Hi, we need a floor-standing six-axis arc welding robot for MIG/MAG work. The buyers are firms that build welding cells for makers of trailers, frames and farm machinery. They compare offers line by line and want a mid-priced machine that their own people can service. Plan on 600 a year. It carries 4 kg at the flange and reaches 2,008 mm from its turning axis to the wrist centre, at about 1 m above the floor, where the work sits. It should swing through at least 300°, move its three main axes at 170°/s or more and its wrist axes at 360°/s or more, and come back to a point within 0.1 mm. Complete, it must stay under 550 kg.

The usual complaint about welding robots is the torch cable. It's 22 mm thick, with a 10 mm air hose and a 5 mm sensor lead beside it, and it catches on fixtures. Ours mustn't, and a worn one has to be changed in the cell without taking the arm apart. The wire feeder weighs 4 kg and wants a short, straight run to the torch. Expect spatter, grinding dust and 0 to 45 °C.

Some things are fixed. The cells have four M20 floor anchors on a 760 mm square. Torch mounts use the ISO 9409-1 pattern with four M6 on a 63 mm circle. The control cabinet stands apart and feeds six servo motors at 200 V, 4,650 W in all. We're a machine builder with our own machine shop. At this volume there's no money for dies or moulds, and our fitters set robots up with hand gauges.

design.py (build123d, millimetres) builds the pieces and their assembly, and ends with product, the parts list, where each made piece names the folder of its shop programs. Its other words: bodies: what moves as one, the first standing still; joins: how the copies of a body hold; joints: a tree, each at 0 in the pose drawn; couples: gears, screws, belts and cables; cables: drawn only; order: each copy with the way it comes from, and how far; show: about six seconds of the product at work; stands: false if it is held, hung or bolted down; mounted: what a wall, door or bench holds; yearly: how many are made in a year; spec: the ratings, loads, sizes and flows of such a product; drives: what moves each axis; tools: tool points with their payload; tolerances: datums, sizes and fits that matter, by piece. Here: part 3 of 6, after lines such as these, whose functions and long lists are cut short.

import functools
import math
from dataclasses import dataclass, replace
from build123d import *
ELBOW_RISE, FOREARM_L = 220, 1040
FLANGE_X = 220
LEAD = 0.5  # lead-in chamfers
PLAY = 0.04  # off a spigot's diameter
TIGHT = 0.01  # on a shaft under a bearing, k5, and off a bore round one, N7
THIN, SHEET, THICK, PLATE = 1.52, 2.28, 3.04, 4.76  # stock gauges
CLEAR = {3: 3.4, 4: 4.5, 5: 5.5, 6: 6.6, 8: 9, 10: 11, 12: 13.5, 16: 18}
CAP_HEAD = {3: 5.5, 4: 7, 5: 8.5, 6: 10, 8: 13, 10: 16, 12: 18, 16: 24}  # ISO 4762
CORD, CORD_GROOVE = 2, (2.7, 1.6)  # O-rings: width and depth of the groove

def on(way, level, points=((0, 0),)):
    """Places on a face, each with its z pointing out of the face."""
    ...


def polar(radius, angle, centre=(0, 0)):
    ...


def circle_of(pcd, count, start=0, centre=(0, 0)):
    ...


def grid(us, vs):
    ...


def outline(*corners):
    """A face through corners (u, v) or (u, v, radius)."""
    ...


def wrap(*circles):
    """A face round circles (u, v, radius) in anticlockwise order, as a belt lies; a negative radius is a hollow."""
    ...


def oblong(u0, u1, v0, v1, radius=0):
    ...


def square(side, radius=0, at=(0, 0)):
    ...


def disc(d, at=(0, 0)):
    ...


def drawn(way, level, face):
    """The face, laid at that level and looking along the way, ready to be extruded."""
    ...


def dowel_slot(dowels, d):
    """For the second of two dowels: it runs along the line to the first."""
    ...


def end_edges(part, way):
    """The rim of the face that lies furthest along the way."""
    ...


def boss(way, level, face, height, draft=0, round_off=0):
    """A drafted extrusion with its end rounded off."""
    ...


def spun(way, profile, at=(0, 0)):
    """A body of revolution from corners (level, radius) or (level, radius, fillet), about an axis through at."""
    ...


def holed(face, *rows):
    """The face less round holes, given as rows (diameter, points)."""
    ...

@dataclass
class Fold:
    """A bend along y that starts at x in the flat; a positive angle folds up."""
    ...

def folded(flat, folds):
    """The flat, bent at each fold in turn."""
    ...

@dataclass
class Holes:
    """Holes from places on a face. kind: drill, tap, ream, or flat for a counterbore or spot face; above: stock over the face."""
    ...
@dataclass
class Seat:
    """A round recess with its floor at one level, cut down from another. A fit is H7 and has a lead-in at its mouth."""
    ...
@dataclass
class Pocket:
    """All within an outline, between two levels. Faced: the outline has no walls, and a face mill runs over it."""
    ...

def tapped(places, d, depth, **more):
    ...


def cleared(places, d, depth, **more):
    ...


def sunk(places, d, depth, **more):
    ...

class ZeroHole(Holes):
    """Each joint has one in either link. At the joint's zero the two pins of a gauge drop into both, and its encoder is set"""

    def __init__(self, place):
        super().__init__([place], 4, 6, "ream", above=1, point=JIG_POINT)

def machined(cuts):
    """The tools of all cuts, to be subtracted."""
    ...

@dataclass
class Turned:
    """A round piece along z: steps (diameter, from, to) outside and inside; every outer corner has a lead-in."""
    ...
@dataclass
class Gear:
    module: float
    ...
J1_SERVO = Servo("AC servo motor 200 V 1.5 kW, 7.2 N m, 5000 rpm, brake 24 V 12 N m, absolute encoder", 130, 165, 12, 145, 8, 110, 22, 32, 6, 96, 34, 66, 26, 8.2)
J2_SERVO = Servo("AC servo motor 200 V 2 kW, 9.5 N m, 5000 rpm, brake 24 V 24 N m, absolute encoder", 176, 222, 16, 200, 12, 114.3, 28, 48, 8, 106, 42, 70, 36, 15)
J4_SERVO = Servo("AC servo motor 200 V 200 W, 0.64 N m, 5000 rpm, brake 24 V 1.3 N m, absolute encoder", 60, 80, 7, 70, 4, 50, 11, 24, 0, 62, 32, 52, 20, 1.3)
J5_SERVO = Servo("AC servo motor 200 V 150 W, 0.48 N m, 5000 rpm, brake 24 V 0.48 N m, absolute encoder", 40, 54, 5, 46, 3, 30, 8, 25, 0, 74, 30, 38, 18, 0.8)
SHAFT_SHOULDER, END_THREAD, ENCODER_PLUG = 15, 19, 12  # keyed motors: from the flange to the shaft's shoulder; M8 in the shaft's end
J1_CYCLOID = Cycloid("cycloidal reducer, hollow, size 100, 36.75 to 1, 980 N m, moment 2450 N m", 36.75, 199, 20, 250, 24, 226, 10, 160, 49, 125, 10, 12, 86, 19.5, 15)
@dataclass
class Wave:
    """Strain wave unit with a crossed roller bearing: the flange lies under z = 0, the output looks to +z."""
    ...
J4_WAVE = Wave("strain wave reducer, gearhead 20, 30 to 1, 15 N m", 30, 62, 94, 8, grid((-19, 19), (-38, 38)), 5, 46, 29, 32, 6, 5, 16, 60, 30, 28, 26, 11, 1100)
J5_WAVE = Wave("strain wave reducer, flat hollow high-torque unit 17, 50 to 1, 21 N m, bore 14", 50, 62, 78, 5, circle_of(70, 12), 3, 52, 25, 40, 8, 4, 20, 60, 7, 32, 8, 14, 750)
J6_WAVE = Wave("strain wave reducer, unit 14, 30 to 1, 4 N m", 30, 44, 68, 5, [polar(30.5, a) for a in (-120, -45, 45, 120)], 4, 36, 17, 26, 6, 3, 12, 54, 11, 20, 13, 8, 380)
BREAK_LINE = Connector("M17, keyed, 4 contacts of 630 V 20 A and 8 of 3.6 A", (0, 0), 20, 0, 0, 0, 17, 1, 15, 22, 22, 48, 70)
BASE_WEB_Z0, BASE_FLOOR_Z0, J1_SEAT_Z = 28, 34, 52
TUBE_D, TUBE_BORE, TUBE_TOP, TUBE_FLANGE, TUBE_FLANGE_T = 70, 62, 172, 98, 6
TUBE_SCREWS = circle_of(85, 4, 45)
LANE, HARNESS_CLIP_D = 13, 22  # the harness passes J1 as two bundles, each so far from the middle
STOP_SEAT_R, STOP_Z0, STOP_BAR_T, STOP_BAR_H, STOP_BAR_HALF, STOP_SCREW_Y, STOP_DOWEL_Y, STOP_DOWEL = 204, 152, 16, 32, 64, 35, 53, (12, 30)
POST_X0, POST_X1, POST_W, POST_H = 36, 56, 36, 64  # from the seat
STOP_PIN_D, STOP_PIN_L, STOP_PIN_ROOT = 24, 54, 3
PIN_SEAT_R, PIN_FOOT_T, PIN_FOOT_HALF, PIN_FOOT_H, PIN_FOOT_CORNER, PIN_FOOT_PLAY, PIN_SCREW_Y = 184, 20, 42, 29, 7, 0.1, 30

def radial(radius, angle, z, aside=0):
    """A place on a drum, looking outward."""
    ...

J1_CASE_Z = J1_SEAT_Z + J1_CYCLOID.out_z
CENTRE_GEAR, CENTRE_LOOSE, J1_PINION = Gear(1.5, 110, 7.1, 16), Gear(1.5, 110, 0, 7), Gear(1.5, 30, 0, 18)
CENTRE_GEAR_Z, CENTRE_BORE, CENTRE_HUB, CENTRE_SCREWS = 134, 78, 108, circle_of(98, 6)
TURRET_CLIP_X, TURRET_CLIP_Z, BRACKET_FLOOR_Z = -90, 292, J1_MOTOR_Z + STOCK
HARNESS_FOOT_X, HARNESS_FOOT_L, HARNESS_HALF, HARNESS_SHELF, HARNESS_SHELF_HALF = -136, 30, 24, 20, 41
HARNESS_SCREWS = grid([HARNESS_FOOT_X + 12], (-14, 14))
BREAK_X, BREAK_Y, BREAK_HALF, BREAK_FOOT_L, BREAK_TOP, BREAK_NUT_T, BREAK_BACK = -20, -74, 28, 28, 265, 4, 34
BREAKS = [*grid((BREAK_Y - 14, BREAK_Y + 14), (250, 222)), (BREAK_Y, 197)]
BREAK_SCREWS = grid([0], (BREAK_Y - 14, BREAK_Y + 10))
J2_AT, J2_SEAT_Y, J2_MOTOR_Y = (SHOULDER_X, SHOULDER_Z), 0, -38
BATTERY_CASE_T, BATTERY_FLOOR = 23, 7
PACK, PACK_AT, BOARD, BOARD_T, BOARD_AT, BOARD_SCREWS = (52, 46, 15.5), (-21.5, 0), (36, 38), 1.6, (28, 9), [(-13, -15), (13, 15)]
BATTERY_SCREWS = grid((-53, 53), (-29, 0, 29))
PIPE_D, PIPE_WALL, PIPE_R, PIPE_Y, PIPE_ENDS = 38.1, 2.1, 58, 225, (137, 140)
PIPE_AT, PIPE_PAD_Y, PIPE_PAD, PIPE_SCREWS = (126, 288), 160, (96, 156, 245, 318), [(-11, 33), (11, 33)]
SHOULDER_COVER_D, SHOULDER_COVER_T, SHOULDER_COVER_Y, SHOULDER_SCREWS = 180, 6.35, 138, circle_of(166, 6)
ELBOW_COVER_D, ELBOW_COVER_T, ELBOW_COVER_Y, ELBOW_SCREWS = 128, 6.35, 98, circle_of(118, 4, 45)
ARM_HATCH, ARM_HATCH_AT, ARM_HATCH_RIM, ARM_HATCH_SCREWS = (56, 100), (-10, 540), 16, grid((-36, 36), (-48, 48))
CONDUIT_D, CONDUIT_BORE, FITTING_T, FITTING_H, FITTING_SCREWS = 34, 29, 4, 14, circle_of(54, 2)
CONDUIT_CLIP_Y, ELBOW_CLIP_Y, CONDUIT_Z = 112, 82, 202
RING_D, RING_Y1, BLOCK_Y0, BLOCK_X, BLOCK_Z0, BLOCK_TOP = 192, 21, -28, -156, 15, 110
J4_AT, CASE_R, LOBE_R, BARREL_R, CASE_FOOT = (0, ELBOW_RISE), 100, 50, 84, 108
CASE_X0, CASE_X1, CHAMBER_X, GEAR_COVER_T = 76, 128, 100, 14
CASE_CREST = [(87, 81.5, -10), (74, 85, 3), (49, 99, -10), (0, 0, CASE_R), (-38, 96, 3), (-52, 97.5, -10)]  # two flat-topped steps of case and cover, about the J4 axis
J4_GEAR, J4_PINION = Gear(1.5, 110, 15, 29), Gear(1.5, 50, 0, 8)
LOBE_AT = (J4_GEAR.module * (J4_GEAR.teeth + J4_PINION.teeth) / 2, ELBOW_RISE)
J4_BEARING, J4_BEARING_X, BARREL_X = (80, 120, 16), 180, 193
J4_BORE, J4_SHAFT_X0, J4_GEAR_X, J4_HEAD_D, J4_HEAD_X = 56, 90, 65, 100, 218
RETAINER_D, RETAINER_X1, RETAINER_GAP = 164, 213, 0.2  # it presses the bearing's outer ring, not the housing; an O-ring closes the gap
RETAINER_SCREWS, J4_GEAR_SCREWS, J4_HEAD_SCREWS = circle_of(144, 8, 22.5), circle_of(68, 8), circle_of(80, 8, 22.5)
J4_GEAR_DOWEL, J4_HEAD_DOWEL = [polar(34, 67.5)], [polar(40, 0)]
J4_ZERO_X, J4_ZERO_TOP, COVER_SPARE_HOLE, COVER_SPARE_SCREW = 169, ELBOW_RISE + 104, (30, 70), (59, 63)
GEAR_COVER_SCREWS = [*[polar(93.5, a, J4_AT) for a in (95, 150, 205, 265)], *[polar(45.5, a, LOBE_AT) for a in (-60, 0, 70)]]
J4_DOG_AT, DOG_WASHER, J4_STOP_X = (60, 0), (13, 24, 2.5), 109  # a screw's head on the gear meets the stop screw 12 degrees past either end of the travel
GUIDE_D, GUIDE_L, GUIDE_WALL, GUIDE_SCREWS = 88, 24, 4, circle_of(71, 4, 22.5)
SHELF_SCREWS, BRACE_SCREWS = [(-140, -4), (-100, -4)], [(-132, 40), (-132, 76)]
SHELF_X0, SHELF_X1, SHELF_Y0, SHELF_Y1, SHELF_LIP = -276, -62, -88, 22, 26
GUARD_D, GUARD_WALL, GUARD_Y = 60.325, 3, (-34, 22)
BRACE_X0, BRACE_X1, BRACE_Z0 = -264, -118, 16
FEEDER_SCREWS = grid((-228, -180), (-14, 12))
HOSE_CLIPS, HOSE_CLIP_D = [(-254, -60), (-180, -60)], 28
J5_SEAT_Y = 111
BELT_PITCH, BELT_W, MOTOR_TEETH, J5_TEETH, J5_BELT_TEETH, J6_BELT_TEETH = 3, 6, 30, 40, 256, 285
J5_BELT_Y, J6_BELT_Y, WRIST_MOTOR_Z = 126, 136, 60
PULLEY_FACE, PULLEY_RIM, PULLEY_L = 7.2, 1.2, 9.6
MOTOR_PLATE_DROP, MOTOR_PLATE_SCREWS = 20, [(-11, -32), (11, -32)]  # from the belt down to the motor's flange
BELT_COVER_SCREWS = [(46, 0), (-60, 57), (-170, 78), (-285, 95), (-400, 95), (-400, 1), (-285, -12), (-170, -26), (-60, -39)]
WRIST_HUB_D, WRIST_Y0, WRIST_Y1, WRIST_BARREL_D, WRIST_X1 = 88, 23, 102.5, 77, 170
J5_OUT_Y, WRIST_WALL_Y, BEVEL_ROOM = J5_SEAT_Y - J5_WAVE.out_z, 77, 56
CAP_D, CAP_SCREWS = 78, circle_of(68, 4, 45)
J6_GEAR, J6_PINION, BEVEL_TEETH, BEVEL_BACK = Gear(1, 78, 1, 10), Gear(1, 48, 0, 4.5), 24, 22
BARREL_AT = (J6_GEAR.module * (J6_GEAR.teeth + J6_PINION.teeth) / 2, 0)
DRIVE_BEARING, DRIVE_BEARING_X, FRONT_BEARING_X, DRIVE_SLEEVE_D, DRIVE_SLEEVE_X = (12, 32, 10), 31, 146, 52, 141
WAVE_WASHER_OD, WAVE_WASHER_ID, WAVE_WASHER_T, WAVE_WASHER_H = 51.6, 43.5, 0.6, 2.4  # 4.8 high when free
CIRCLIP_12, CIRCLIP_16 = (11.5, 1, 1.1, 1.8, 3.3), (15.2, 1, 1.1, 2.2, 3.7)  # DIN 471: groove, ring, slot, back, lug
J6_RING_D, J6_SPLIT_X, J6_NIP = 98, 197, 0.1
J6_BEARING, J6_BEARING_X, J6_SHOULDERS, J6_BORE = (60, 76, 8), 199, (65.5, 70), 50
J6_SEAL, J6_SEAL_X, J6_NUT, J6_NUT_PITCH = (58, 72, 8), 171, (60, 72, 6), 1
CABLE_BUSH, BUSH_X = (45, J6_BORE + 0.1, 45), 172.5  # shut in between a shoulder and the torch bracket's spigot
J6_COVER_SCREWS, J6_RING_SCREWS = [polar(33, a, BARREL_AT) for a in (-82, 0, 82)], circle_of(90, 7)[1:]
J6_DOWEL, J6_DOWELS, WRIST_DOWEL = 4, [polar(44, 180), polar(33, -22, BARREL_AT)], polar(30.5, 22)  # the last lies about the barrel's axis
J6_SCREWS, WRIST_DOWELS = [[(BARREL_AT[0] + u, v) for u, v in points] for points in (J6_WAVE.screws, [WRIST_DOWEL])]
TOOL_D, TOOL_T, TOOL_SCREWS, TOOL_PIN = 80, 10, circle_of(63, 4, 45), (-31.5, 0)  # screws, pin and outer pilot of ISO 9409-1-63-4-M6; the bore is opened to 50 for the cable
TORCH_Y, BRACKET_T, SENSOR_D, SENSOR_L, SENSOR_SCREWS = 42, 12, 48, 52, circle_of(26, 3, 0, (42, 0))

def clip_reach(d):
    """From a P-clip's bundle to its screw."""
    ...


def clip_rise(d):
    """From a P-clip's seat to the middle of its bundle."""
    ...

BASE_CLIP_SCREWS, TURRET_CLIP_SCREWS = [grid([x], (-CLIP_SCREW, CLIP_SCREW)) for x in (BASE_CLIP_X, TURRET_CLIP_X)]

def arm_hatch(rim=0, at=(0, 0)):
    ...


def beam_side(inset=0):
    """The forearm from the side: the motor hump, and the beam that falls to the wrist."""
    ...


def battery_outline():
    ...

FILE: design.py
HARNESS_KNEE, HARNESS_RISE = Fold(HARNESS_FOOT_L, 90, THICK, THICK), TURRET_CLIP_Z - clip_rise(HARNESS_CLIP_D) - BRACKET_FLOOR_Z  # the bracket is drawn with its x toward the J1 axis
HARNESS_FOLDS = [HARNESS_KNEE, Fold(HARNESS_FOOT_L + HARNESS_KNEE.allowance + HARNESS_RISE - 4 * THICK, -90, THICK, THICK)]  # each bend takes two thicknesses


def harness_bracket_flat():
    shelf = HARNESS_FOLDS[1].x + HARNESS_FOLDS[1].allowance + 0.5
    side = [(0, HARNESS_HALF, 6), (shelf, HARNESS_HALF), (shelf, HARNESS_SHELF_HALF, 3), (shelf + HARNESS_SHELF, HARNESS_SHELF_HALF, 6)]
    return holed(outline(*[(x, -y, *r) for x, y, *r in side], *side[::-1]), (CLEAR[5], [(x - HARNESS_FOOT_X, y) for x, y in HARNESS_SCREWS]))


def harness_bracket_cuts():
    return [tapped(on("+Z", HARNESS_RISE, [(x - HARNESS_FOOT_X, y) for x, y in TURRET_CLIP_SCREWS]), 5, THICK, through=True)]


def make_harness_bracket():
    with BuildPart() as bracket:
        add(folded(harness_bracket_flat(), HARNESS_FOLDS))
        add(machined(harness_bracket_cuts()), mode=Mode.SUBTRACT)
    return bracket.part


BREAK_FOLD, BREAK_TOE_X = Fold(BREAK_FOOT_L, 90, THICK, THICK), BREAK_X + BREAK_FOOT_L + 2 * THICK  # this one is drawn from its toe, with its x to the rear


def connector_bracket_flat():
    along = lambda z: BREAK_FOLD.x + BREAK_FOLD.allowance + z - BRACKET_FLOOR_Z - 2 * THICK
    return holed(oblong(0, along(BREAK_TOP), -BREAK_HALF, BREAK_HALF, 6), (CLEAR[5], [(BREAK_TOE_X - x, BREAK_Y - y) for x, y in BREAK_SCREWS]),
                 (BREAK_LINE.thread + 0.3, [(along(z), BREAK_Y - y) for y, z in BREAKS]))


def make_connector_bracket():
    with BuildPart() as bracket:
        add(folded(connector_bracket_flat(), [BREAK_FOLD]))
    return bracket.part


PIPE_SPAN, SHOULDER_HOLE = math.dist(J2_AT, PIPE_AT), 44
SHOULDER_BUSH = (40, SHOULDER_HOLE + 0.1, 52, 8)  # the bush's bore, outside, flange and length


def make_cable_pipe():
    """From the J2 axis, which is its z, to the turret's pad on +x."""
    with BuildPart() as pipe:
        with BuildLine() as path:
            FilletPolyline((0, 0, PIPE_ENDS[0]), (0, 0, PIPE_Y), (PIPE_SPAN, 0, PIPE_Y), (PIPE_SPAN, 0, PIPE_ENDS[1]), radius=PIPE_R)
        with BuildSketch(Plane.XY.offset(PIPE_ENDS[0])):
            Circle(PIPE_D / 2)
            Circle(PIPE_D / 2 - PIPE_WALL, mode=Mode.SUBTRACT)
        sweep(path=path.wire())
    return pipe.part


def pipe_flange_flat():
    return holed(wrap((0, 0, PIPE_D / 2 + 8), *[(*at, 8) for at in PIPE_SCREWS[::-1]]), (CLEAR[6], PIPE_SCREWS), (PIPE_D + 0.3, [(0, 0)]))


def make_pipe_flange():
    with BuildPart() as flange:
        extrude(pipe_flange_flat(), amount=PLATE)
    return flange.part


def shoulder_flat():
    return holed(disc(SHOULDER_COVER_D), (CLEAR[4], SHOULDER_SCREWS), (SHOULDER_HOLE, [(0, 0)]))


def make_shoulder_cover():
    with BuildPart() as cover:
        extrude(shoulder_flat(), amount=SHOULDER_COVER_T)
    return cover.part


def harness_cover_flat():
    return holed(arm_hatch(ARM_HATCH_RIM), (CLEAR[4], ARM_HATCH_SCREWS))


def harness_cover_cuts():
    return [tapped(on("+Z", PLATE, [(clip_reach(HARNESS_CLIP_D), 0)]), 5, PLATE, through=True)]


def make_harness_cover():
    with BuildPart() as cover:
        extrude(harness_cover_flat(), amount=PLATE)
        add(machined(harness_cover_cuts()), mode=Mode.SUBTRACT)
    return cover.part


def elbow_cover_flat():
    return holed(disc(ELBOW_COVER_D), (CONDUIT_BORE + 10, [(0, 0)]))


def elbow_cover_cuts():
    return [tapped(on("+Z", ELBOW_COVER_T, FITTING_SCREWS), 6, ELBOW_COVER_T, through=True), cleared(on("+Z", ELBOW_COVER_T, ELBOW_SCREWS), 4, ELBOW_COVER_T)]


def make_elbow_cover():
    with BuildPart() as cover:
        extrude(elbow_cover_flat(), amount=ELBOW_COVER_T)
        add(machined(elbow_cover_cuts()), mode=Mode.SUBTRACT)
    return cover.part


SHELF_FOLD = Fold(-SHELF_X0 - 2 * PLATE, -90, PLATE, PLATE)  # the shelf is drawn with its x to the rear


def shelf_flat():
    end = SHELF_FOLD.x + SHELF_FOLD.allowance + SHELF_LIP - 2 * PLATE
    flat = outline((-SHELF_X1, -SHELF_Y1, 6), (end, -SHELF_Y1, 3), (end, -SHELF_Y0, 3), (-SHELF_X1 + 40, -SHELF_Y0, 10), (-SHELF_X1, -SHELF_Y0 - 6, 5))
    return holed(flat, (CLEAR[8], [(-x, -y) for x, y in SHELF_SCREWS]), (CLEAR[6], [(-x, -y) for x, y in FEEDER_SCREWS]))


def shelf_cuts():
    return [tapped(on("+Z", PLATE, [(-x, -y + clip_reach(HOSE_CLIP_D)) for x, y in HOSE_CLIPS]), 5, PLATE, through=True)]


def make_feeder_shelf():
    with BuildPart() as shelf:
        add(folded(shelf_flat(), [SHELF_FOLD]))
        add(machined(shelf_cuts()), mode=Mode.SUBTRACT)
    return shelf.part


def brace_flat():
    return holed(outline((BRACE_X0, BLOCK_TOP), (BRACE_X0, BLOCK_TOP - 12, 5), (BLOCK_X + 4, BRACE_Z0, 8), (BRACE_X1, BRACE_Z0, 3), (BRACE_X1, BLOCK_TOP)), (CLEAR[8], BRACE_SCREWS))


def make_shelf_brace():
    with BuildPart() as brace:
        extrude(brace_flat(), amount=PLATE)
    return brace.part


def make_cable_guard():
    with BuildPart() as guard:
        extrude(holed(disc(GUARD_D), (GUARD_D - 2 * GUARD_WALL, [(0, 0)])), amount=GUARD_Y[1] - GUARD_Y[0])
    return guard.part


def belt_cover_flat():
    return holed(beam_side(0.5), (CLEAR[4], BELT_COVER_SCREWS))


def make_belt_cover():
    with BuildPart() as cover:
        extrude(belt_cover_flat(), amount=THICK)
    return cover.part


def motor_plate_flat():
    slots = [wrap((u - 2, v, CLEAR[4] / 2), (u + 2, v, CLEAR[4] / 2)).outer_wire() for u, v in MOTOR_PLATE_SCREWS]  # the belt is tensioned here
    return holed(Face(oblong(-22, 22, -39, 22, 5).outer_wire(), slots), (J5_SERVO.pilot + 0.3, [(0, 0)]))


def motor_plate_cuts():
    return [tapped(on("+Z", THICK, J5_SERVO.screws()), 3, THICK, through=True)]

def make_motor_plate():
    with BuildPart() as plate:
        extrude(motor_plate_flat(), amount=THICK)
        add(machined(motor_plate_cuts()), mode=Mode.SUBTRACT)
    return plate.part


def wrist_cap_flat():
    return holed(disc(CAP_D), (CLEAR[3], CAP_SCREWS))


def make_wrist_cap():
    with BuildPart() as cap:
        extrude(wrist_cap_flat(), amount=THIN)
    return cap.part


def j6_ring_flat():
    return holed(disc(J6_RING_D), (J6_SHOULDERS[1], [(0, 0)]))


def j6_ring_cuts():
    return [cleared(on("+Z", SHEET, J6_RING_SCREWS), 3, SHEET)]


def make_j6_clamp_ring():
    """It presses the bearing's outer ring, which stands J6_NIP out of the cover."""
    with BuildPart() as clamp:
        extrude(j6_ring_flat(), amount=SHEET)
        add(machined(j6_ring_cuts()), mode=Mode.SUBTRACT)
    return clamp.part


# ================================================================ pieces milled from bar: an outline, its height, and the cuts
STOP_SCREWS, STOP_DOWELS = [on("+X", STOP_BAR_T, grid((-y, y), [STOP_BAR_H / 2])) for y in (STOP_SCREW_Y, STOP_DOWEL_Y)]


def stop_block_outline():
    """A bar that is hollowed to the drum, and the nose that carries the post."""
    side = [(-STOP_BAR_T, STOP_BAR_HALF), (STOP_BAR_T, STOP_BAR_HALF, 3), (STOP_BAR_T, POST_W / 2, 8.5), (POST_X1, POST_W / 2, 3)]
    return (outline(*[(x, -y, *r) for x, y, *r in side], *side[::-1]) - disc(2 * STOP_SEAT_R, (-STOP_SEAT_R, 0))).faces()[0]


def stop_block_cuts():
    return [
        Pocket("+Z", STOP_BAR_H, POST_H + 1, oblong(-2 * STOP_BAR_T, POST_X0, -STOP_BAR_HALF - 22, STOP_BAR_HALF + 22, 10)),
        cleared(STOP_SCREWS, 10, STOP_BAR_T + 4),
        Holes(STOP_DOWELS, STOP_DOWEL[0], STOP_BAR_T + 9, "ream", True),
    ]


def make_stop_block():
    with BuildPart() as block:
        extrude(stop_block_outline(), amount=POST_H, dir=(0, 0, 1))
        add(machined(stop_block_cuts()), mode=Mode.SUBTRACT)
    return block.part


PIN_SCREWS = on("+X", PIN_FOOT_T, grid((-PIN_SCREW_Y, PIN_SCREW_Y), [0]))


def pin_foot_side():
    """The corners of one end of the stop pin's foot, from its back."""
    return [(0, PIN_FOOT_HALF, PIN_FOOT_CORNER), (PIN_FOOT_T, PIN_FOOT_HALF, 1)]


def stop_pin_cuts():
    return [cleared(PIN_SCREWS, 10, PIN_FOOT_T)]


def make_stop_pin():
    side, r, tip = pin_foot_side(), STOP_PIN_D / 2, PIN_FOOT_T + STOP_PIN_L
    with BuildPart() as pin:
        add(spun("+X", [(PIN_FOOT_T - 1, 0), (PIN_FOOT_T - 1, 2 * r), (PIN_FOOT_T, 2 * r), (PIN_FOOT_T, r, STOP_PIN_ROOT), (tip, r), (tip, 0)]))
        extrude(oblong(0, tip, -PIN_FOOT_HALF, PIN_FOOT_HALF), amount=PIN_FOOT_H / 2, both=True, mode=Mode.INTERSECT)
        extrude(outline(*[(x, -y, radius) for x, y, radius in side], *side[::-1]), amount=PIN_FOOT_H / 2, both=True)
        add(machined(stop_pin_cuts()), mode=Mode.SUBTRACT)
    return pin.part


BOARD_HOLES = [(BOARD_AT[0] + u, BOARD_AT[1] + v) for u, v in BOARD_SCREWS]
BATTERY_LEAD_AT = (BOARD_AT[0], -18)


def battery_case_cuts():
    (x, y), (u, v), top = PACK_AT, BOARD_AT, BATTERY_CASE_T
    half_x, half_y, bay = PACK[0] / 2 + 0.3, PACK[1] / 2 + 0.3, BOARD[0] / 2 + 2
    return [
        Pocket("+Z", BATTERY_FLOOR, top, oblong(x - half_x, x + half_x, y - half_y, y + half_y, 5)),
        Pocket("+Z", BATTERY_FLOOR, top, oblong(u - bay, u + bay, -30, 30, 5)),
        Pocket("+Z", top - 10, top, oblong(x + half_x - 6, u - bay + 6, 0, 14, 5)),  # the pack's lead
        Pocket("+Z", BATTERY_FLOOR - 3, BATTERY_FLOOR, oblong(u - bay, u + bay, v - 11, v + 11, 5)),  # room for the pins under the board
        Holes(on("+Z", BATTERY_FLOOR, [BATTERY_LEAD_AT]), 10, BATTERY_FLOOR, through=True),
        tapped(on("+Z", BATTERY_FLOOR, BOARD_HOLES), 3, BATTERY_FLOOR, through=True),
        cleared(on("+Z", top, BATTERY_SCREWS), 4, top),
    ]


def make_battery_case():
    with BuildPart() as case:
        extrude(battery_outline(), amount=BATTERY_CASE_T)
        add(machined(battery_case_cuts()), mode=Mode.SUBTRACT)
    return case.part


GEAR_SEAL, HEAD_SEAL = (90, 110, 12), (J4_HEAD_D, 120, 12)
GEAR_COVER_HOLES = [(y, z - ELBOW_RISE) for y, z in GEAR_COVER_SCREWS]
GEAR_COVER_CLIPS = [(y, CONDUIT_Z - ELBOW_RISE + clip_reach(d)) for y, d in ((CONDUIT_CLIP_Y, CONDUIT_D), (ELBOW_CLIP_Y, HARNESS_CLIP_D))]

J4_OUTLET = on("-Z", 0, [(95, 38)])  # grease leaves here, beyond the gears from its inlet


def gear_cover_outline():
    return wrap((LOBE_AT[0], 0, LOBE_R), *CASE_CREST, (0, 0, CASE_R))


def gear_cover_cuts():
    lip = GEAR_COVER_T - GEAR_SEAL[2]
    return [
        Seat("+Z", lip, GEAR_COVER_T, GEAR_SEAL[1], fit=True),
        Seat("+Z", -0.5, lip, GEAR_SEAL[0] + 2),
        cleared(on("+Z", GEAR_COVER_T, GEAR_COVER_HOLES), 4, GEAR_COVER_T),
        tapped(on("-Z", 0, [*GEAR_COVER_CLIPS, COVER_SPARE_HOLE, COVER_SPARE_SCREW]), 5, 9.5),
        tapped(J4_OUTLET, 10, GEAR_COVER_T, through=True, pitch=1),
    ]


def make_gear_cover():
    with BuildPart() as cover:
        extrude(gear_cover_outline(), amount=GEAR_COVER_T)
        add(machined(gear_cover_cuts()), mode=Mode.SUBTRACT)
    return cover.part


J6_RING_X, J6_GEAR_X = J6_BEARING_X + J6_BEARING[2], WRIST_X1 + J6_WAVE.out_z - J6_GEAR.z0
J6_HOUSING_T, J6_COVER_T, J6_SCREW_SEAT = J6_SPLIT_X - WRIST_X1, J6_RING_X - J6_NIP - J6_SPLIT_X, 10
J6_GREASE = radial(J6_RING_D / 2, -math.degrees(math.acos((J6_RING_D - WRIST_BARREL_D) / 2 / BARREL_AT[0])), 20, 52)  # on the housing's flank


def j6_outline():
    return wrap((*BARREL_AT, WRIST_BARREL_D / 2), (0, 0, J6_RING_D / 2))


def j6_housing_cuts():
    top, gears, seal = J6_HOUSING_T, J6_GEAR_X - WRIST_X1, J6_SEAL_X - WRIST_X1
    return [
        Seat("+Z", gears, top, J6_GEAR.tip + 2),
        Seat("+Z", gears, top, J6_PINION.tip + 1.2, BARREL_AT),
        Seat("+Z", seal + J6_SEAL[2], gears, J6_NUT[1] + 3),
        Seat("+Z", seal, seal + J6_SEAL[2], J6_SEAL[1], fit=True),
        Seat("+Z", -0.5, seal, J6_SEAL[0] + 4),
        Seat("+Z", -0.5, gears, J6_WAVE.body, BARREL_AT, True),
        Holes(on("+Z", top, J6_SCREWS), 7.5, top - J6_SCREW_SEAT, "flat"),
        cleared(on("+Z", J6_SCREW_SEAT, J6_SCREWS), 4, J6_SCREW_SEAT),
        tapped(on("+Z", top, J6_COVER_SCREWS + J6_RING_SCREWS), 3, 11),
        Holes(on("+Z", top, J6_DOWELS), J6_DOWEL, 6, "ream"),
        Holes(on("+Z", top, WRIST_DOWELS), J6_DOWEL, top, "ream", True),
        tapped([J6_GREASE], 5, 16, through=True),
        ZeroHole(*on("+Y", J6_RING_D / 2, [(0, 10)])),
    ]


def make_j6_housing():
    with BuildPart() as housing:
        extrude(j6_outline(), amount=J6_HOUSING_T)
        add(machined(j6_housing_cuts()), mode=Mode.SUBTRACT)
    return housing.part


def j6_cover_cuts():
    lip = J6_BEARING_X - J6_SPLIT_X
    return [
        Seat("+Z", lip, J6_COVER_T, J6_BEARING[1], fit=True),
        Seat("+Z", -0.5, lip, J6_SHOULDERS[1]),
        cleared(on("+Z", J6_COVER_T, J6_COVER_SCREWS + J6_RING_SCREWS), 3, J6_COVER_T),
        Holes(on("+Z", J6_COVER_T, J6_DOWELS[:1]), J6_DOWEL, J6_COVER_T, "ream", True),
        Pocket("+Z", -0.5, J6_COVER_T, dowel_slot(J6_DOWELS, J6_DOWEL + PLAY / 2)),
        tapped(J6_OUTLET, 6, J6_COVER_T, through=True),
        Seat("-Z", 2.5, 0, 24, BARREL_AT),  # room for the pinion's circlip
    ]


def make_j6_cover():
    with BuildPart() as cover:
        extrude(j6_outline(), amount=J6_COVER_T)
        add(machined(j6_cover_cuts()), mode=Mode.SUBTRACT)
    return cover.part


BRACKET_SPIGOT, BRACKET_PLAY, BRACKET_SINK = 2, 0.15, 6


def bracket_outline():
    return wrap((TORCH_Y, 0, SENSOR_D / 2 + 2), (0, 0, TOOL_D / 2))


def bracket_cuts():
    face = Face(square(2 * TOOL_D + 20).outer_wire(), [disc(J6_BORE - BRACKET_PLAY).outer_wire()])
    return [
        Pocket("-Z", 0, -BRACKET_SPIGOT, face),
        Seat("-Z", BRACKET_T + 0.5, -BRACKET_SPIGOT, 34, (-5, 0)),
        cleared(on("-Z", 0, TOOL_SCREWS), 6, BRACKET_T),
        cleared(on("-Z", 0, SENSOR_SCREWS), 5, BRACKET_T),
        sunk(on("-Z", 0, SENSOR_SCREWS), 5, BRACKET_SINK),
        Holes(on("-Z", 0, [TOOL_PIN]), 6, BRACKET_T, "ream", True),
        sunk(on("+Z", BRACKET_T, TOOL_SCREWS), 6, BRACKET_SINK),
    ]


def make_torch_bracket():
    with BuildPart() as bracket:
        extrude(drawn("+Z", -BRACKET_SPIGOT, bracket_outline()), amount=BRACKET_SPIGOT + BRACKET_T)
        add(machined(bracket_cuts()), mode=Mode.SUBTRACT)
    return bracket.part


# ================================================================ turned pieces and gears
TUBE_L, TUBE_RING_Z = TUBE_TOP - BASE_FLOOR_Z0 + TUBE_FLANGE_T, 15
CABLE_TUBE = Turned([(TUBE_FLANGE, 0, TUBE_FLANGE_T), (TUBE_D - PLAY, TUBE_FLANGE_T, TUBE_L)], [(TUBE_BORE, 0, TUBE_L)],
                    [(TUBE_D - 2 * CORD_GROOVE[1], TUBE_RING_Z - CORD_GROOVE[0] / 2, TUBE_RING_Z + CORD_GROOVE[0] / 2)])


def cable_tube_cuts():
    return [cleared(on("-Z", 0, TUBE_SCREWS), 5, TUBE_FLANGE_T)]


def make_cable_tube():
    with BuildPart() as tube:
        revolve(CABLE_TUBE.section(), axis=Axis.Z)
        add(machined(cable_tube_cuts()), mode=Mode.SUBTRACT)
    return tube.part


CENTRE_BLANK, CENTRE_SINK = Turned([(CENTRE_HUB - PLAY / 2, 0, CENTRE_GEAR.z0), (CENTRE_GEAR.tip, CENTRE_GEAR.z0, CENTRE_GEAR.z1)], [(CENTRE_BORE, 0, CENTRE_GEAR.z1)]), 7


def centre_gear_cuts():
    places = on("+Z", CENTRE_GEAR.z1, CENTRE_SCREWS)
    return [cleared(places, 6, CENTRE_GEAR.z1), sunk(places, 6, CENTRE_SINK), J1_SCISSOR.pin_hole("+Z", CENTRE_GEAR.z1, CENTRE_GEAR),
            *[Pocket("-Z", CENTRE_GEAR.z0 + SPRING_POCKET[2], CENTRE_GEAR.z0, shape) for shape in J1_SCISSOR.pockets(-1)]]


def make_centre_gear():
    with BuildPart() as gear:
        revolve(CENTRE_BLANK.section(), axis=Axis.Z)
        extrude(CENTRE_GEAR.gaps(), amount=CENTRE_GEAR.width, mode=Mode.SUBTRACT)
        add(machined(centre_gear_cuts()), mode=Mode.SUBTRACT)
    return gear.part


KEYWAY = {4: 1.8, 6: 2.8, 8: 3.3}  # depth in the hub, DIN 6885


def keyway(bore, key, play=PLAY):
    return oblong(0, bore / 2 + KEYWAY[key], -(key + play) / 2, (key + play) / 2)


J1_PINION_BLANK = Turned([(J1_PINION.tip, 0, J1_PINION.z1)], [(J1_SERVO.shaft, 0, J1_PINION.z1)])


def make_j1_pinion():
    with BuildPart() as pinion:
        revolve(J1_PINION_BLANK.section(), axis=Axis.Z)
        extrude(J1_PINION.gaps(), amount=J1_PINION.width, mode=Mode.SUBTRACT)
        extrude(keyway(J1_SERVO.shaft, J1_SERVO.key), amount=J1_PINION.z1, mode=Mode.SUBTRACT)
    return pinion.part


J4_NIP = 0.2  # the gear stops so far short of the shaft's end, and its screws clamp spacer and inner ring against the shaft's shoulder
J4_SHAFT_END, J4_SINK = J4_SHAFT_X0 - J4_NIP - J4_GEAR_X, 5.5
J4_GEAR_BLANK = Turned([(GEAR_SEAL[0], 0, J4_GEAR.z0), (J4_GEAR.tip, J4_GEAR.z0, J4_GEAR.z1)], [(J4_BORE, 0, J4_SHAFT_END), (J4_BEARING[0] - 1, J4_SHAFT_END, J4_GEAR.z1)])


def j4_gear_cuts():
    places = on("-Z", 0, J4_GEAR_SCREWS)
    return [
        cleared(places, 5, J4_SHAFT_END),
        tapped(on("-Z", 0, GUIDE_SCREWS), 4, 10),
        tapped(on("+Z", J4_GEAR.z1, [J4_DOG_AT]), 12, J4_GEAR.width, through=True),
        Holes(on("+Z", J4_SHAFT_END, J4_GEAR_DOWEL), 4, 6, "ream"),
        Holes(places, 9.5, J4_SINK, "flat"),
    ]


def make_j4_gear():
    with BuildPart() as gear:
        revolve(J4_GEAR_BLANK.section(), axis=Axis.Z)
        extrude(J4_GEAR.gaps(), amount=J4_GEAR.width, mode=Mode.SUBTRACT)
        add(machined(j4_gear_cuts()), mode=Mode.SUBTRACT)
    return gear.part


CABLE_GUIDE = Turned([(GUIDE_D, -GUIDE_L, 0)], [(GUIDE_D - 2 * GUIDE_WALL, -GUIDE_L, -GUIDE_WALL), (J4_BORE, -GUIDE_WALL, 0)])


def cable_guide_cuts():
    return [cleared(on("+Z", 0, GUIDE_SCREWS), 4, GUIDE_WALL)]


def make_cable_guide():
    with BuildPart() as guide:
        revolve(CABLE_GUIDE.section(), axis=Axis.Z)
        add(machined(cable_guide_cuts()), mode=Mode.SUBTRACT)
    return guide.part


SPRING_WIRE, SPRING_D, SPRING_COILS, SPRING_FREE, SPRING_FITTED = 1, 5, 4, 9, 7.4  # 64 N as fitted
SPRING_POCKET = (8, SPRING_FREE + 0.2, SPRING_D / 2 + 0.05, 1.6)  # width, length, depth, corner
SERVICE_PIN = 4


@dataclass
class Scissor:
    """A pinion in two halves, on a reducer's output. Springs lie half in either and turn the loose half against the fixed one,
    so that each bears on its own flank of the wheel's teeth, and the mesh has no play. A service pin with a tapered nose, driven through
    a reamed hole in both, winds the springs and holds the teeth in line until the wheel is in mesh; then it is drawn."""
    gear: Gear
    loose: Gear
    wave: Wave
    hub: float
    boss: float
    circlip: tuple
    screws: list
    sink: float
    spring_r: float
    spring_angles: tuple
    pin_r: float
    pin_angle: float

    @property
    def take_up(self):
        """The angle by which each half stands off the middle of the gap."""
        return math.degrees(0.5 * self.gear.backlash / (self.gear.module * self.gear.teeth / 2))

    @property
    def circlip_z(self):
        return self.gear.z1 + self.loose.width + 0.1

    def blank(self):
        (groove, _, slot, *_), z = self.circlip, self.circlip_z
        steps = [(self.wave.out_bore - PLAY, -self.hub - 2.5, -self.hub), (self.wave.out_d, -self.hub, 0), (self.gear.tip, 0, self.gear.z1), (self.boss - PLAY / 2, self.gear.z1, z + slot + 1.7)]
        return Turned([step for step in steps if step[1] < step[2]], grooves=[(groove, z, z + slot)])

    def loose_blank(self):
        return Turned([(self.loose.tip, 0, self.loose.z1)], [(self.boss, 0, self.loose.z1)])

    def pockets(self, side, turn=0):
        """The spring's end bears on the one end of each pocket: side is -1 in the fixed half and 1 in the loose one."""
        width, length, _, corner = SPRING_POCKET
        ends = sorted((side * SPRING_FITTED / 2, side * (SPRING_FITTED / 2 - length)))
        return [Rot(0, 0, a + turn) * oblong(self.spring_r - width / 2, self.spring_r + width / 2, *ends, corner) for a in self.spring_angles]

    def pin_hole(self, way, level, half):
        return Holes(on(way, level, [polar(self.pin_r, self.pin_angle)]), SERVICE_PIN, half.width, "ream", True)

    def cuts(self):
        top, places = self.gear.z1, on("+Z", self.gear.z1, self.screws)
        return [*[Pocket("+Z", top - SPRING_POCKET[2], top, shape) for shape in self.pockets(-1)], cleared(places, self.wave.out_screw, top + self.hub), sunk(places, self.wave.out_screw, self.sink),
                self.pin_hole("+Z", top, self.gear)]

    def loose_cuts(self):
        return [Pocket("-Z", SPRING_POCKET[2], 0, shape) for shape in self.pockets(1, -2 * self.take_up)] + [self.pin_hole("-Z", 0, self.loose)]

    def loose_place(self):
        return Pos(0, 0, self.gear.z1) * Rot(0, 0, 2 * self.take_up)

    def springs(self):
        return [Rot(0, 0, a) * on("+Y", -SPRING_FITTED / 2, [(self.spring_r, self.gear.z1)])[0] for a in self.spring_angles]


# The springs hold 23.5 N m at J4 and 5 N m at J6, more than weight and payload ask; beyond that the reducer's side of the mesh still drives.
J4_SCISSOR = Scissor(J4_PINION, replace(J4_PINION, z1=7), J4_WAVE, 4, 16, CIRCLIP_16, J4_WAVE.out_screws(), J4_SINK, 28, (0, 60, 120, 180, 240, 300), 28, 30)
J6_SCISSOR = Scissor(J6_PINION, J6_PINION, J6_WAVE, 0, 12, CIRCLIP_12, J6_WAVE.out_screws()[::2], 3.2, 16, (90, 210, 330), 18, 248)
# At J1 the wheel is split, not the pinion. Its loose half lies under the fixed one, on the flange of the reducer's input, and needs no circlip.
# The springs hold 12.9 N m, or 470 at the joint. The service pin comes through the turntable's grease hole, and goes in again before the motor is lifted out.
J1_SCISSOR = replace(J4_SCISSOR, gear=CENTRE_LOOSE, loose=CENTRE_LOOSE, boss=CENTRE_HUB, spring_r=67, spring_angles=(28, 148, 268), pin_r=70, pin_angle=208)
# At J6's zero the service pin stands through this hole in the cover. A screw then closes it, and it is the outlet for grease.
J6_OUTLET = on("+Z", J6_COVER_T, [polar(J6_SCISSOR.pin_r, J6_SCISSOR.pin_angle + 180 + 180 / J6_PINION.teeth, BARREL_AT)])


def fixed_half(scissor):
    with BuildPart() as half:
        revolve(scissor.blank().section(), axis=Axis.Z)
        extrude(scissor.gear.gaps(), amount=scissor.gear.width, mode=Mode.SUBTRACT)
        add(machined(scissor.cuts()), mode=Mode.SUBTRACT)
    return half.part


def loose_half(scissor):
    with BuildPart() as half:
        revolve(scissor.loose_blank().section(), axis=Axis.Z)
        extrude(scissor.loose.gaps(), amount=scissor.loose.width, mode=Mode.SUBTRACT)
        add(machined(scissor.loose_cuts()), mode=Mode.SUBTRACT)
    return half.part


def make_j4_pinion():
    return fixed_half(J4_SCISSOR)


def make_j4_scissor_gear():
    return loose_half(J4_SCISSOR)


def make_j6_pinion():
    return fixed_half(J6_SCISSOR)


def make_j6_scissor_gear():
    return loose_half(J6_SCISSOR)


def j1_scissor_gear_cuts():
    top = CENTRE_LOOSE.z1
    return [*[Pocket("+Z", top - SPRING_POCKET[2], top, shape) for shape in J1_SCISSOR.pockets(1, -2 * J1_SCISSOR.take_up)], J1_SCISSOR.pin_hole("+Z", top, CENTRE_LOOSE)]


def make_j1_scissor_gear():
    with BuildPart() as gear:
        revolve(J1_SCISSOR.loose_blank().section(), axis=Axis.Z)
        extrude(CENTRE_LOOSE.gaps(), amount=CENTRE_LOOSE.width, mode=Mode.SUBTRACT)
        add(machined(j1_scissor_gear_cuts()), mode=Mode.SUBTRACT)
    return gear.part


def make_scissor_spring():
    with BuildPart() as spring:
        extrude(holed(disc(SPRING_D), (SPRING_D - 2 * SPRING_WIRE, [(0, 0)])), amount=SPRING_FITTED)
    return spring.part


J4_BEARING_END, J4_SEAT_X, J4_SHOULDER_D = J4_BEARING_X + J4_BEARING[2], J4_BEARING_X - 10, 92
J4_SHAFT = Turned([(J4_BEARING[0] - 1 - PLAY, J4_SHAFT_X0, J4_SEAT_X), (J4_BEARING[0] + TIGHT, J4_SEAT_X, J4_BEARING_END), (J4_SHOULDER_D, J4_BEARING_END, J4_BEARING_END + 4), (J4_HEAD_D - PLAY, J4_BEARING_END + 4, J4_HEAD_X)],
                  [(J4_BORE, J4_SHAFT_X0, J4_HEAD_X)])
J4_SPACER = Turned([(J4_SHOULDER_D, J4_GEAR_X + J4_GEAR.z1, J4_BEARING_X)], [(J4_BEARING[0] - 0.9, J4_GEAR_X + J4_GEAR.z1, J4_SEAT_X - 2), (J4_BEARING[0] + 0.1, J4_SEAT_X - 2, J4_BEARING_X)])


def make_j4_spacer():
    with BuildPart() as spacer:
        revolve(J4_SPACER.section(), axis=Axis.Z)
    return spacer.part


def j4_shaft_cuts():
    return [
        tapped(on("-Z", J4_SHAFT_X0, J4_GEAR_SCREWS), 5, 13),
        tapped(on("+Z", J4_HEAD_X, J4_HEAD_SCREWS), 6, 15),
        Holes(on("-Z", J4_SHAFT_X0, J4_GEAR_DOWEL), 4, 5, "ream"),
        Holes(on("+Z", J4_HEAD_X, J4_HEAD_DOWEL), 6, 6, "ream"),
    ]


def make_j4_shaft():
    with BuildPart() as shaft:
        revolve(J4_SHAFT.section(), axis=Axis.Z)
        add(machined(j4_shaft_cuts()), mode=Mode.SUBTRACT)
    return shaft.part


RETAINER_X0, RETAINER_SINK = BARREL_X + RETAINER_GAP, 6.5
RETAINER = Turned([(RETAINER_D, RETAINER_X0, RETAINER_X1)], [(J4_BEARING[1], RETAINER_X0, J4_BEARING_END), (108, J4_BEARING_END, RETAINER_X1 - HEAD_SEAL[2]), (HEAD_SEAL[1], RETAINER_X1 - HEAD_SEAL[2], RETAINER_X1)])


def retainer_cuts():
    places = on("+Z", RETAINER_X1, RETAINER_SCREWS)
    return [cleared(places, 6, RETAINER_X1 - RETAINER_X0), sunk(places, 6, RETAINER_SINK)]


def make_j4_retainer():
    with BuildPart() as retainer:
        revolve(RETAINER.section(), axis=Axis.Z)
        add(machined(retainer_cuts()), mode=Mode.SUBTRACT)
    return retainer.part


BELT_LAND, BELT_BACK, BELT_TOOTH, GROOVE_DEPTH, GROOVE_W = 0.38, 0.8, 1.15, 1.28, 2  # HTD 3M


def pitch_radius(teeth):
    return teeth * BELT_PITCH / (2 * math.pi)


def pulley_grooves(teeth):
    """One groove lies on +x."""
    floor = pitch_radius(teeth) - BELT_LAND - GROOVE_DEPTH + GROOVE_W / 2
    return [Rot(0, 0, 360 * k / teeth) * wrap((floor, 0, GROOVE_W / 2), (floor + 2, 0, GROOVE_W / 2)) for k in range(teeth)]


IDLER_BEARING, CROSS_BEARING = (8, 16, 5), (8, 22, 7)
J5_PULLEY_Y, J5_PULLEY_HUB, J5_PULLEY_L, J5_PULLEY_SINK = J5_SEAT_Y + J5_WAVE.hub_z, 3, 11, 3.5
J5_PULLEY_SCREWS = circle_of(25, 4, 45)
J5_SPIGOT_L, J5_SPIGOT_BORE = 3, 11  # the spigot centres the pulley, and the bearing in it, in the wave generator's bore
J5_PULLEY = Turned([(J5_WAVE.bore - TIGHT, -J5_SPIGOT_L, 0), (J5_WAVE.hub_d, 0, J5_PULLEY_HUB), (2 * (pitch_radius(J5_TEETH) - BELT_LAND), J5_PULLEY_HUB, J5_PULLEY_L)],
                   [(J5_SPIGOT_BORE, -J5_SPIGOT_L, J5_PULLEY_HUB), (J5_WAVE.bore, J5_PULLEY_HUB, J5_PULLEY_L - IDLER_BEARING[2]), (IDLER_BEARING[1] - TIGHT, J5_PULLEY_L - IDLER_BEARING[2], J5_PULLEY_L)])


def j5_pulley_cuts():
    places = on("+Z", J5_PULLEY_L, J5_PULLEY_SCREWS)
    return [cleared(places, 3, J5_PULLEY_L), sunk(places, 3, J5_PULLEY_SINK)]


def make_j5_pulley():
    with BuildPart() as pulley:
        revolve(J5_PULLEY.section(), axis=Axis.Z)
        extrude([drawn("+Z", J5_PULLEY_HUB, groove) for groove in pulley_grooves(J5_TEETH)], amount=J5_PULLEY_L, mode=Mode.SUBTRACT)
        add(machined(j5_pulley_cuts()), mode=Mode.SUBTRACT)
    return pulley.part


SMALL_SHAFT, FLAT, BEVEL_L = 8, 0.5, 13
BEVEL_Y, IDLER_Y = BARREL_AT[0] - BEVEL_BACK, J5_PULLEY_Y + J5_PULLEY_L - IDLER_BEARING[2]
CROSS_END_Y = J6_BELT_Y + PULLEY_L / 2
CROSS_SHAFT = Turned([(SMALL_SHAFT + TIGHT / 2, BEVEL_Y, J5_OUT_Y), (9.525, J5_OUT_Y, IDLER_Y), (SMALL_SHAFT + TIGHT / 2, IDLER_Y, CROSS_END_Y)])
CROSS_FLATS = [(BEVEL_Y - 1, BEVEL_Y + 10), (CROSS_END_Y - 8, CROSS_END_Y + 1)]
DRIVE_SHOULDER_X, DRIVE_END_X = WRIST_X1 - J6_WAVE.hub_z, WRIST_X1 + 2
REAR_BEARING_END, DRIVE_CIRCLIP_X, WAVE_WASHER_X = DRIVE_BEARING_X + DRIVE_BEARING[2], DRIVE_BEARING_X - CIRCLIP_12[2], WRIST_X1 - J6_WAVE.rear_z - WAVE_WASHER_H
DRIVE_SHAFT = Turned([(SMALL_SHAFT, BEVEL_BACK - BEVEL_L, BEVEL_BACK), (DRIVE_BEARING[0] + TIGHT, BEVEL_BACK, REAR_BEARING_END), (15.875, REAR_BEARING_END, FRONT_BEARING_X),
                      (DRIVE_BEARING[0] + TIGHT, FRONT_BEARING_X, DRIVE_SHOULDER_X), (SMALL_SHAFT, DRIVE_SHOULDER_X, DRIVE_END_X)], grooves=[(CIRCLIP_12[0], DRIVE_CIRCLIP_X, DRIVE_BEARING_X)])
DRIVE_SLEEVE = Turned([(DRIVE_BEARING[1] - 0.4, REAR_BEARING_END, DRIVE_SLEEVE_X), (DRIVE_SLEEVE_D - PLAY, DRIVE_SLEEVE_X, WAVE_WASHER_X)],
                      [(25, REAR_BEARING_END, FRONT_BEARING_X - 1), (DRIVE_BEARING[1], FRONT_BEARING_X - 1, WAVE_WASHER_X)])
DRIVE_FLATS = [(BEVEL_BACK - BEVEL_L - 1, BEVEL_BACK - 1), (DRIVE_SHOULDER_X, DRIVE_END_X + 1)]


def flats(spans):
    return [Pocket("+X", SMALL_SHAFT / 2 - FLAT, SMALL_SHAFT / 2 + 1, oblong(-8, 8, *span)) for span in spans]


def make_cross_shaft():
    with BuildPart() as shaft:
        revolve(CROSS_SHAFT.section(), axis=Axis.Z)
        add(machined(flats(CROSS_FLATS)), mode=Mode.SUBTRACT)
    return shaft.part


def drive_shaft_cuts():
    return [*flats(DRIVE_FLATS), tapped(on("+Z", DRIVE_END_X), 4, 9)]  # its end screw draws the wave generator against the shoulder


def make_drive_shaft():
    with BuildPart() as shaft:
        revolve(DRIVE_SHAFT.section(), axis=Axis.Z)
        add(machined(drive_shaft_cuts()), mode=Mode.SUBTRACT)
    return shaft.part


def make_drive_sleeve():
    with BuildPart() as sleeve:
        revolve(DRIVE_SLEEVE.section(), axis=Axis.Z)
    return sleeve.part


J6_GEAR_L, J6_KEY, J6_KEY_L = J6_BEARING_X - J6_GEAR_X, 4, 10
J6_GEAR_BLANK = Turned([(J6_NUT[1] - 2, 0, J6_GEAR.z0), (J6_GEAR.tip, J6_GEAR.z0, J6_GEAR.z1), (J6_SHOULDERS[0], J6_GEAR.z1, J6_GEAR_L)], [(J6_BEARING[0] + PLAY, 0, J6_GEAR_L)])


def make_j6_gear():
    with BuildPart() as gear:
        revolve(J6_GEAR_BLANK.section(), axis=Axis.Z)
        extrude(J6_GEAR.gaps(), amount=J6_GEAR.width, mode=Mode.SUBTRACT)
        extrude(keyway(J6_BEARING[0], J6_KEY), amount=J6_GEAR_L, mode=Mode.SUBTRACT)
    return gear.part


J6_NUT_BLANK = Turned([(J6_NUT[1], 0, J6_NUT[2])], [(J6_NUT[0], 0, J6_NUT[2])])


def j6_nut_cuts():
    return [Holes([radial(J6_NUT[1] / 2, 90 * k, J6_NUT[2] / 2) for k in range(4)], 3, 3)]  # for a pin spanner


def make_j6_nut():
    """With 40 N m and thread lock it clamps gear and inner ring against the flange's shoulder, so that the gear can't rock on its key."""
    with BuildPart() as nut:
        revolve(J6_NUT_BLANK.section(), axis=Axis.Z)
        add(machined(j6_nut_cuts()), mode=Mode.SUBTRACT)
    return nut.part


FLANGE_X0, J6_KEY_X, J6_KEY_FLOOR = WRIST_X1 + 1, J6_GEAR_X + J6_GEAR_L / 2 + 0.5, J6_BEARING[0] / 2 - 2.5
J6_THREAD, J6_RELIEF = (J6_SEAL_X + J6_SEAL[2], J6_GEAR_X - 1.5), 2.5  # from, to; the width of the relief behind it
TOOL_FLANGE = Turned([(J6_SEAL[0], FLANGE_X0, J6_THREAD[0]), (J6_NUT[0], *J6_THREAD), (J6_BEARING[0] + TIGHT, J6_THREAD[1], J6_RING_X), (J6_SHOULDERS[0], J6_RING_X, J6_RING_X + 1.5),
                      (J6_SHOULDERS[1] - 1, J6_RING_X + 1.5, FLANGE_X - TOOL_T), (TOOL_D, FLANGE_X - TOOL_T, FLANGE_X)],
                     [(J6_BORE - 2, FLANGE_X0, BUSH_X), (J6_BORE, BUSH_X, FLANGE_X)], [(J6_NUT[0] - 1.6 * J6_NUT_PITCH, J6_THREAD[1], J6_THREAD[1] + J6_RELIEF)])


def key_outline(at=0):
    return wrap((0, at - (J6_KEY_L - J6_KEY) / 2, J6_KEY / 2), (0, at + (J6_KEY_L - J6_KEY) / 2, J6_KEY / 2))


def tool_flange_cuts():
    return [
        tapped(on("+Z", FLANGE_X, TOOL_SCREWS), 6, 7.5),
        ZeroHole(*on("+Y", TOOL_D / 2, [(0, FLANGE_X - TOOL_T / 2)])),
        Holes(on("+Z", FLANGE_X, [TOOL_PIN]), 6, 6, "ream"),
        Pocket("+X", J6_KEY_FLOOR, J6_BEARING[0] / 2 + 1, key_outline(J6_KEY_X)),
    ]


def make_tool_flange():
    with BuildPart() as flange:
        revolve(TOOL_FLANGE.section(), axis=Axis.Z)
        add(machined(tool_flange_cuts()), mode=Mode.SUBTRACT)
    return flange.part


# ================================================================ bought units
GAP = 0.45  # between the parts of a unit that turn against each other


def ring(outer, inner, z0, z1):
    return spun("+Z", [(z0, inner / 2), (z0, outer / 2), (z1, outer / 2), (z1, inner / 2)])


def block(x0, x1, y0, y1, z0, z1, radius=0):
    return boss("+Z", z0, oblong(x0, x1, y0, y1, radius), z1 - z0)


def face_groove(bore, z, into):
    """For an O-ring of that bore, in a face."""
    return ring(bore + CORD + CORD_GROOVE[0], bore + CORD - CORD_GROOVE[0], *sorted((z - into, z + into * CORD_GROOVE[1])))


def spigot_groove(d, z):
    """For an O-ring round a spigot."""
    return ring(d + 2, d - 2 * CORD_GROOVE[1], z - CORD_GROOVE[0] / 2, z + CORD_GROOVE[0] / 2)


def flatted(d):
    return (disc(d) & oblong(-d, d / 2 - FLAT, -d, d)).faces()[0]


def servo_section(m):
    """Square, with its corners notched for the screws."""
    h, c, r = m.side / 2, m.pcd / 2 / math.sqrt(2) - CAP_HEAD[m.screw] / 2 - 1.5, m.side / 40
    corner = [(h, c, r), (c, c, 3 * r), (c, h, r)]
    return outline(*[(u * cos - v * sin, u * sin + v * cos, radius) for cos, sin in ((1, 0), (0, 1), (-1, 0), (0, -1)) for u, v, radius in corner])


def servo_core(m):
    return m.side / 2, m.flange + 2, m.stator_l - 6


def make_stator(m):
    (core, z0, z1), (high, wide, level) = servo_core(m), m.plug
    with BuildPart() as stator:
        extrude(holed((square(m.side) & disc(m.corner)).faces()[0], (CLEAR[m.screw], m.screws())), amount=m.flange, dir=(0, 0, 1))
        extrude(disc(m.pilot - PLAY), amount=-m.pilot_h)
        chamfer(end_edges(stator, "-Z"), LEAD)
        extrude(drawn("+Z", m.flange, servo_section(m)), amount=m.stator_l - m.flange)
        add(boss("-X", 1 - m.side / 2, square(wide, wide / 8, (0, level)), high + 1, 0, wide / 12))  # keyed plug
        add([ring(core + 2 * GAP, 0, z0 - GAP, z1 + GAP), ring(m.shaft + 4 + 2 * GAP, 0, -m.pilot_h - 1, m.stator_l + 1)], mode=Mode.SUBTRACT)
        if m.key:
            add(boss("-X", 1 - m.side / 2, square(wide + 16, 3, (0, level)), 3, 0, 1))  # the plug's foot
            add(face_groove(m.ring, 0, 1), mode=Mode.SUBTRACT)
    return stator.part


def servo_discs(m):
    """Brake disc and code disc: diameter, from, to."""
    return (0.5 * m.side, m.stator_l + 0.3 * m.brake_l, m.stator_l + 0.45 * m.brake_l), (0.7 * m.encoder_d, m.back + 0.3 * m.encoder_l, m.back + 0.4 * m.encoder_l)


def make_rotor(m):
    core, z0, z1 = servo_core(m)
    with BuildPart() as rotor:
        extrude(drawn("+Z", -m.shaft_l, disc(m.shaft) if m.key else flatted(m.shaft)), amount=m.shaft_l)
        add(ring(m.shaft + 4, 0, -SHAFT_SHOULDER if m.key else -m.pilot_h, servo_discs(m)[1][2]))
        add([ring(d, 0, a, b) for d, a, b in ((core, z0, z1), *servo_discs(m))])
        if m.key:
            add(block(0, m.shaft / 2 + KEYWAY[m.key] - 0.3, -m.key / 2, m.key / 2, 1 - m.shaft_l, -SHAFT_SHOULDER - 1))
            add(ring(8, 0, -m.shaft_l - 1, END_THREAD - m.shaft_l), mode=Mode.SUBTRACT)
    return rotor.part


def make_brake(m):
    d, z0, z1 = servo_discs(m)[0]
    with BuildPart() as brake:
        add(boss("+Z", m.stator_l, servo_section(m), m.brake_l, 0, m.side / 60))
        add([ring(d + 2 * GAP, 0, z0 - GAP, z1 + GAP), ring(m.shaft + 4 + 2 * GAP, 0, m.stator_l - 1, m.back + 1)], mode=Mode.SUBTRACT)
        if m.key:
            add(Holes(on("+Z", m.back, circle_of(0.8 * m.side, 4, 25)), 10, 4, "flat").tools(), mode=Mode.SUBTRACT)
        if m is J2_SERVO:
            add(boss("+Z", m.back, oblong(-34, 34, 37, 55, 3), 12, 3, 2))  # cover of the brake's terminals
    return brake.part

def make_encoder(m):
    d, z0, z1 = servo_discs(m)[1]
    with BuildPart() as encoder:
        add(boss("+Z", m.back, disc(m.encoder_d), m.encoder_l, 2, 3))
        if m.key:
            add(boss("-X", 6 - m.encoder_d / 2, disc(18, (0, m.back + 11)), 6 + ENCODER_PLUG, 0, 2))
        add([ring(d + 2 * GAP, 0, z0 - GAP, z1 + GAP), ring(m.shaft + 4 + 2 * GAP, 0, m.back - 1, z1)], mode=Mode.SUBTRACT)
    return encoder.part


def cycloid_collar(c):
    """The main bearings, drawn as a collar: diameter, from, to."""
    return c.out_d + 12, 2, c.flange_t - 2


def make_cycloid_case(c):
    collar, z0, z1 = cycloid_collar(c)
    with BuildPart() as case:
        add(spun("+Z", [(-c.below, 0), (-c.below, c.body / 2 - 1), (1 - c.below, (c.body - PLAY) / 2), (0, (c.body - PLAY) / 2), (0, c.flange / 2), (c.flange_t, c.flange / 2), (c.flange_t, c.body / 2), (c.out_z - 7, c.body / 2), (c.out_z - 7, 0)]))
        add([ring(c.out_d + 2 * GAP, 0, 3 - c.below, c.out_z), ring(collar + 2 * GAP, 0, z0 - GAP, z1 + GAP), ring(c.bore, 0, -c.below - 1, 0)], mode=Mode.SUBTRACT)
        add(spigot_groove(c.body, -c.below / 2), mode=Mode.SUBTRACT)
        add(cleared(on("+Z", c.flange_t, c.case_screws()), c.screw, c.flange_t).tools(), mode=Mode.SUBTRACT)
    return case.part


def carrier_threads(c):
    return tapped(on("+Z", c.out_z, c.out_screws()), c.out_screw, 28)


def make_cycloid_carrier(c):
    collar, z0, z1 = cycloid_collar(c)
    with BuildPart() as carrier:
        add([ring(c.out_d - PLAY, c.bore, 3 + GAP - c.below, c.out_z), ring(collar, c.bore, z0, z1)])
        add([face_groove(c.ring, c.out_z, -1), *carrier_threads(c).tools()], mode=Mode.SUBTRACT)
    return carrier.part


INPUT_WEB = 24  # from a motor shaft's end to its end screw's head


def make_input_gear(c, m):
    """In the motor's frame."""
    with BuildPart() as gear:
        add([ring(c.bore - 2 * GAP, CLEAR[8], -m.shaft_l - 6, -SHAFT_SHOULDER), ring(m.shaft, CLEAR[8], -m.shaft_l - INPUT_WEB, -m.shaft_l)])
        extrude([drawn("-Z", -SHAFT_SHOULDER, face) for face in (disc(m.shaft + 0.02), keyway(m.shaft, m.key, 0))], amount=m.shaft_l - SHAFT_SHOULDER + 1, mode=Mode.SUBTRACT)
    return gear.part


SLEEVE_FACE = J1_CASE_Z - CENTRE_GEAR_Z
SLEEVE_THREADS = tapped(on("-Z", SLEEVE_FACE, CENTRE_SCREWS), 6, 9, through=True)


def make_input_sleeve():
    with BuildPart() as sleeve:
        add([ring(J1_CYCLOID.bore - 2 * GAP, TUBE_D + 2, SLEEVE_FACE, J1_CYCLOID.out_z - 6), ring(112, TUBE_D + 2, SLEEVE_FACE, SLEEVE_FACE + 9), ring(CENTRE_BORE - PLAY, TUBE_D + 2, SLEEVE_FACE - 4, SLEEVE_FACE)])
        add(SLEEVE_THREADS.tools(), mode=Mode.SUBTRACT)
    return sleeve.part


def wave_collars(w):
    """The output bearing and the wave generator's, drawn as collars: diameter, from, to."""
    return (w.out_d + 3, w.out_z - 11, w.out_z - 7), (w.hub_d + 8, -4, -GAP)


GEARHEAD_THREADS = tapped(on("-Z", -J4_WAVE.rear_z, J4_SERVO.screws()), 4, 12)
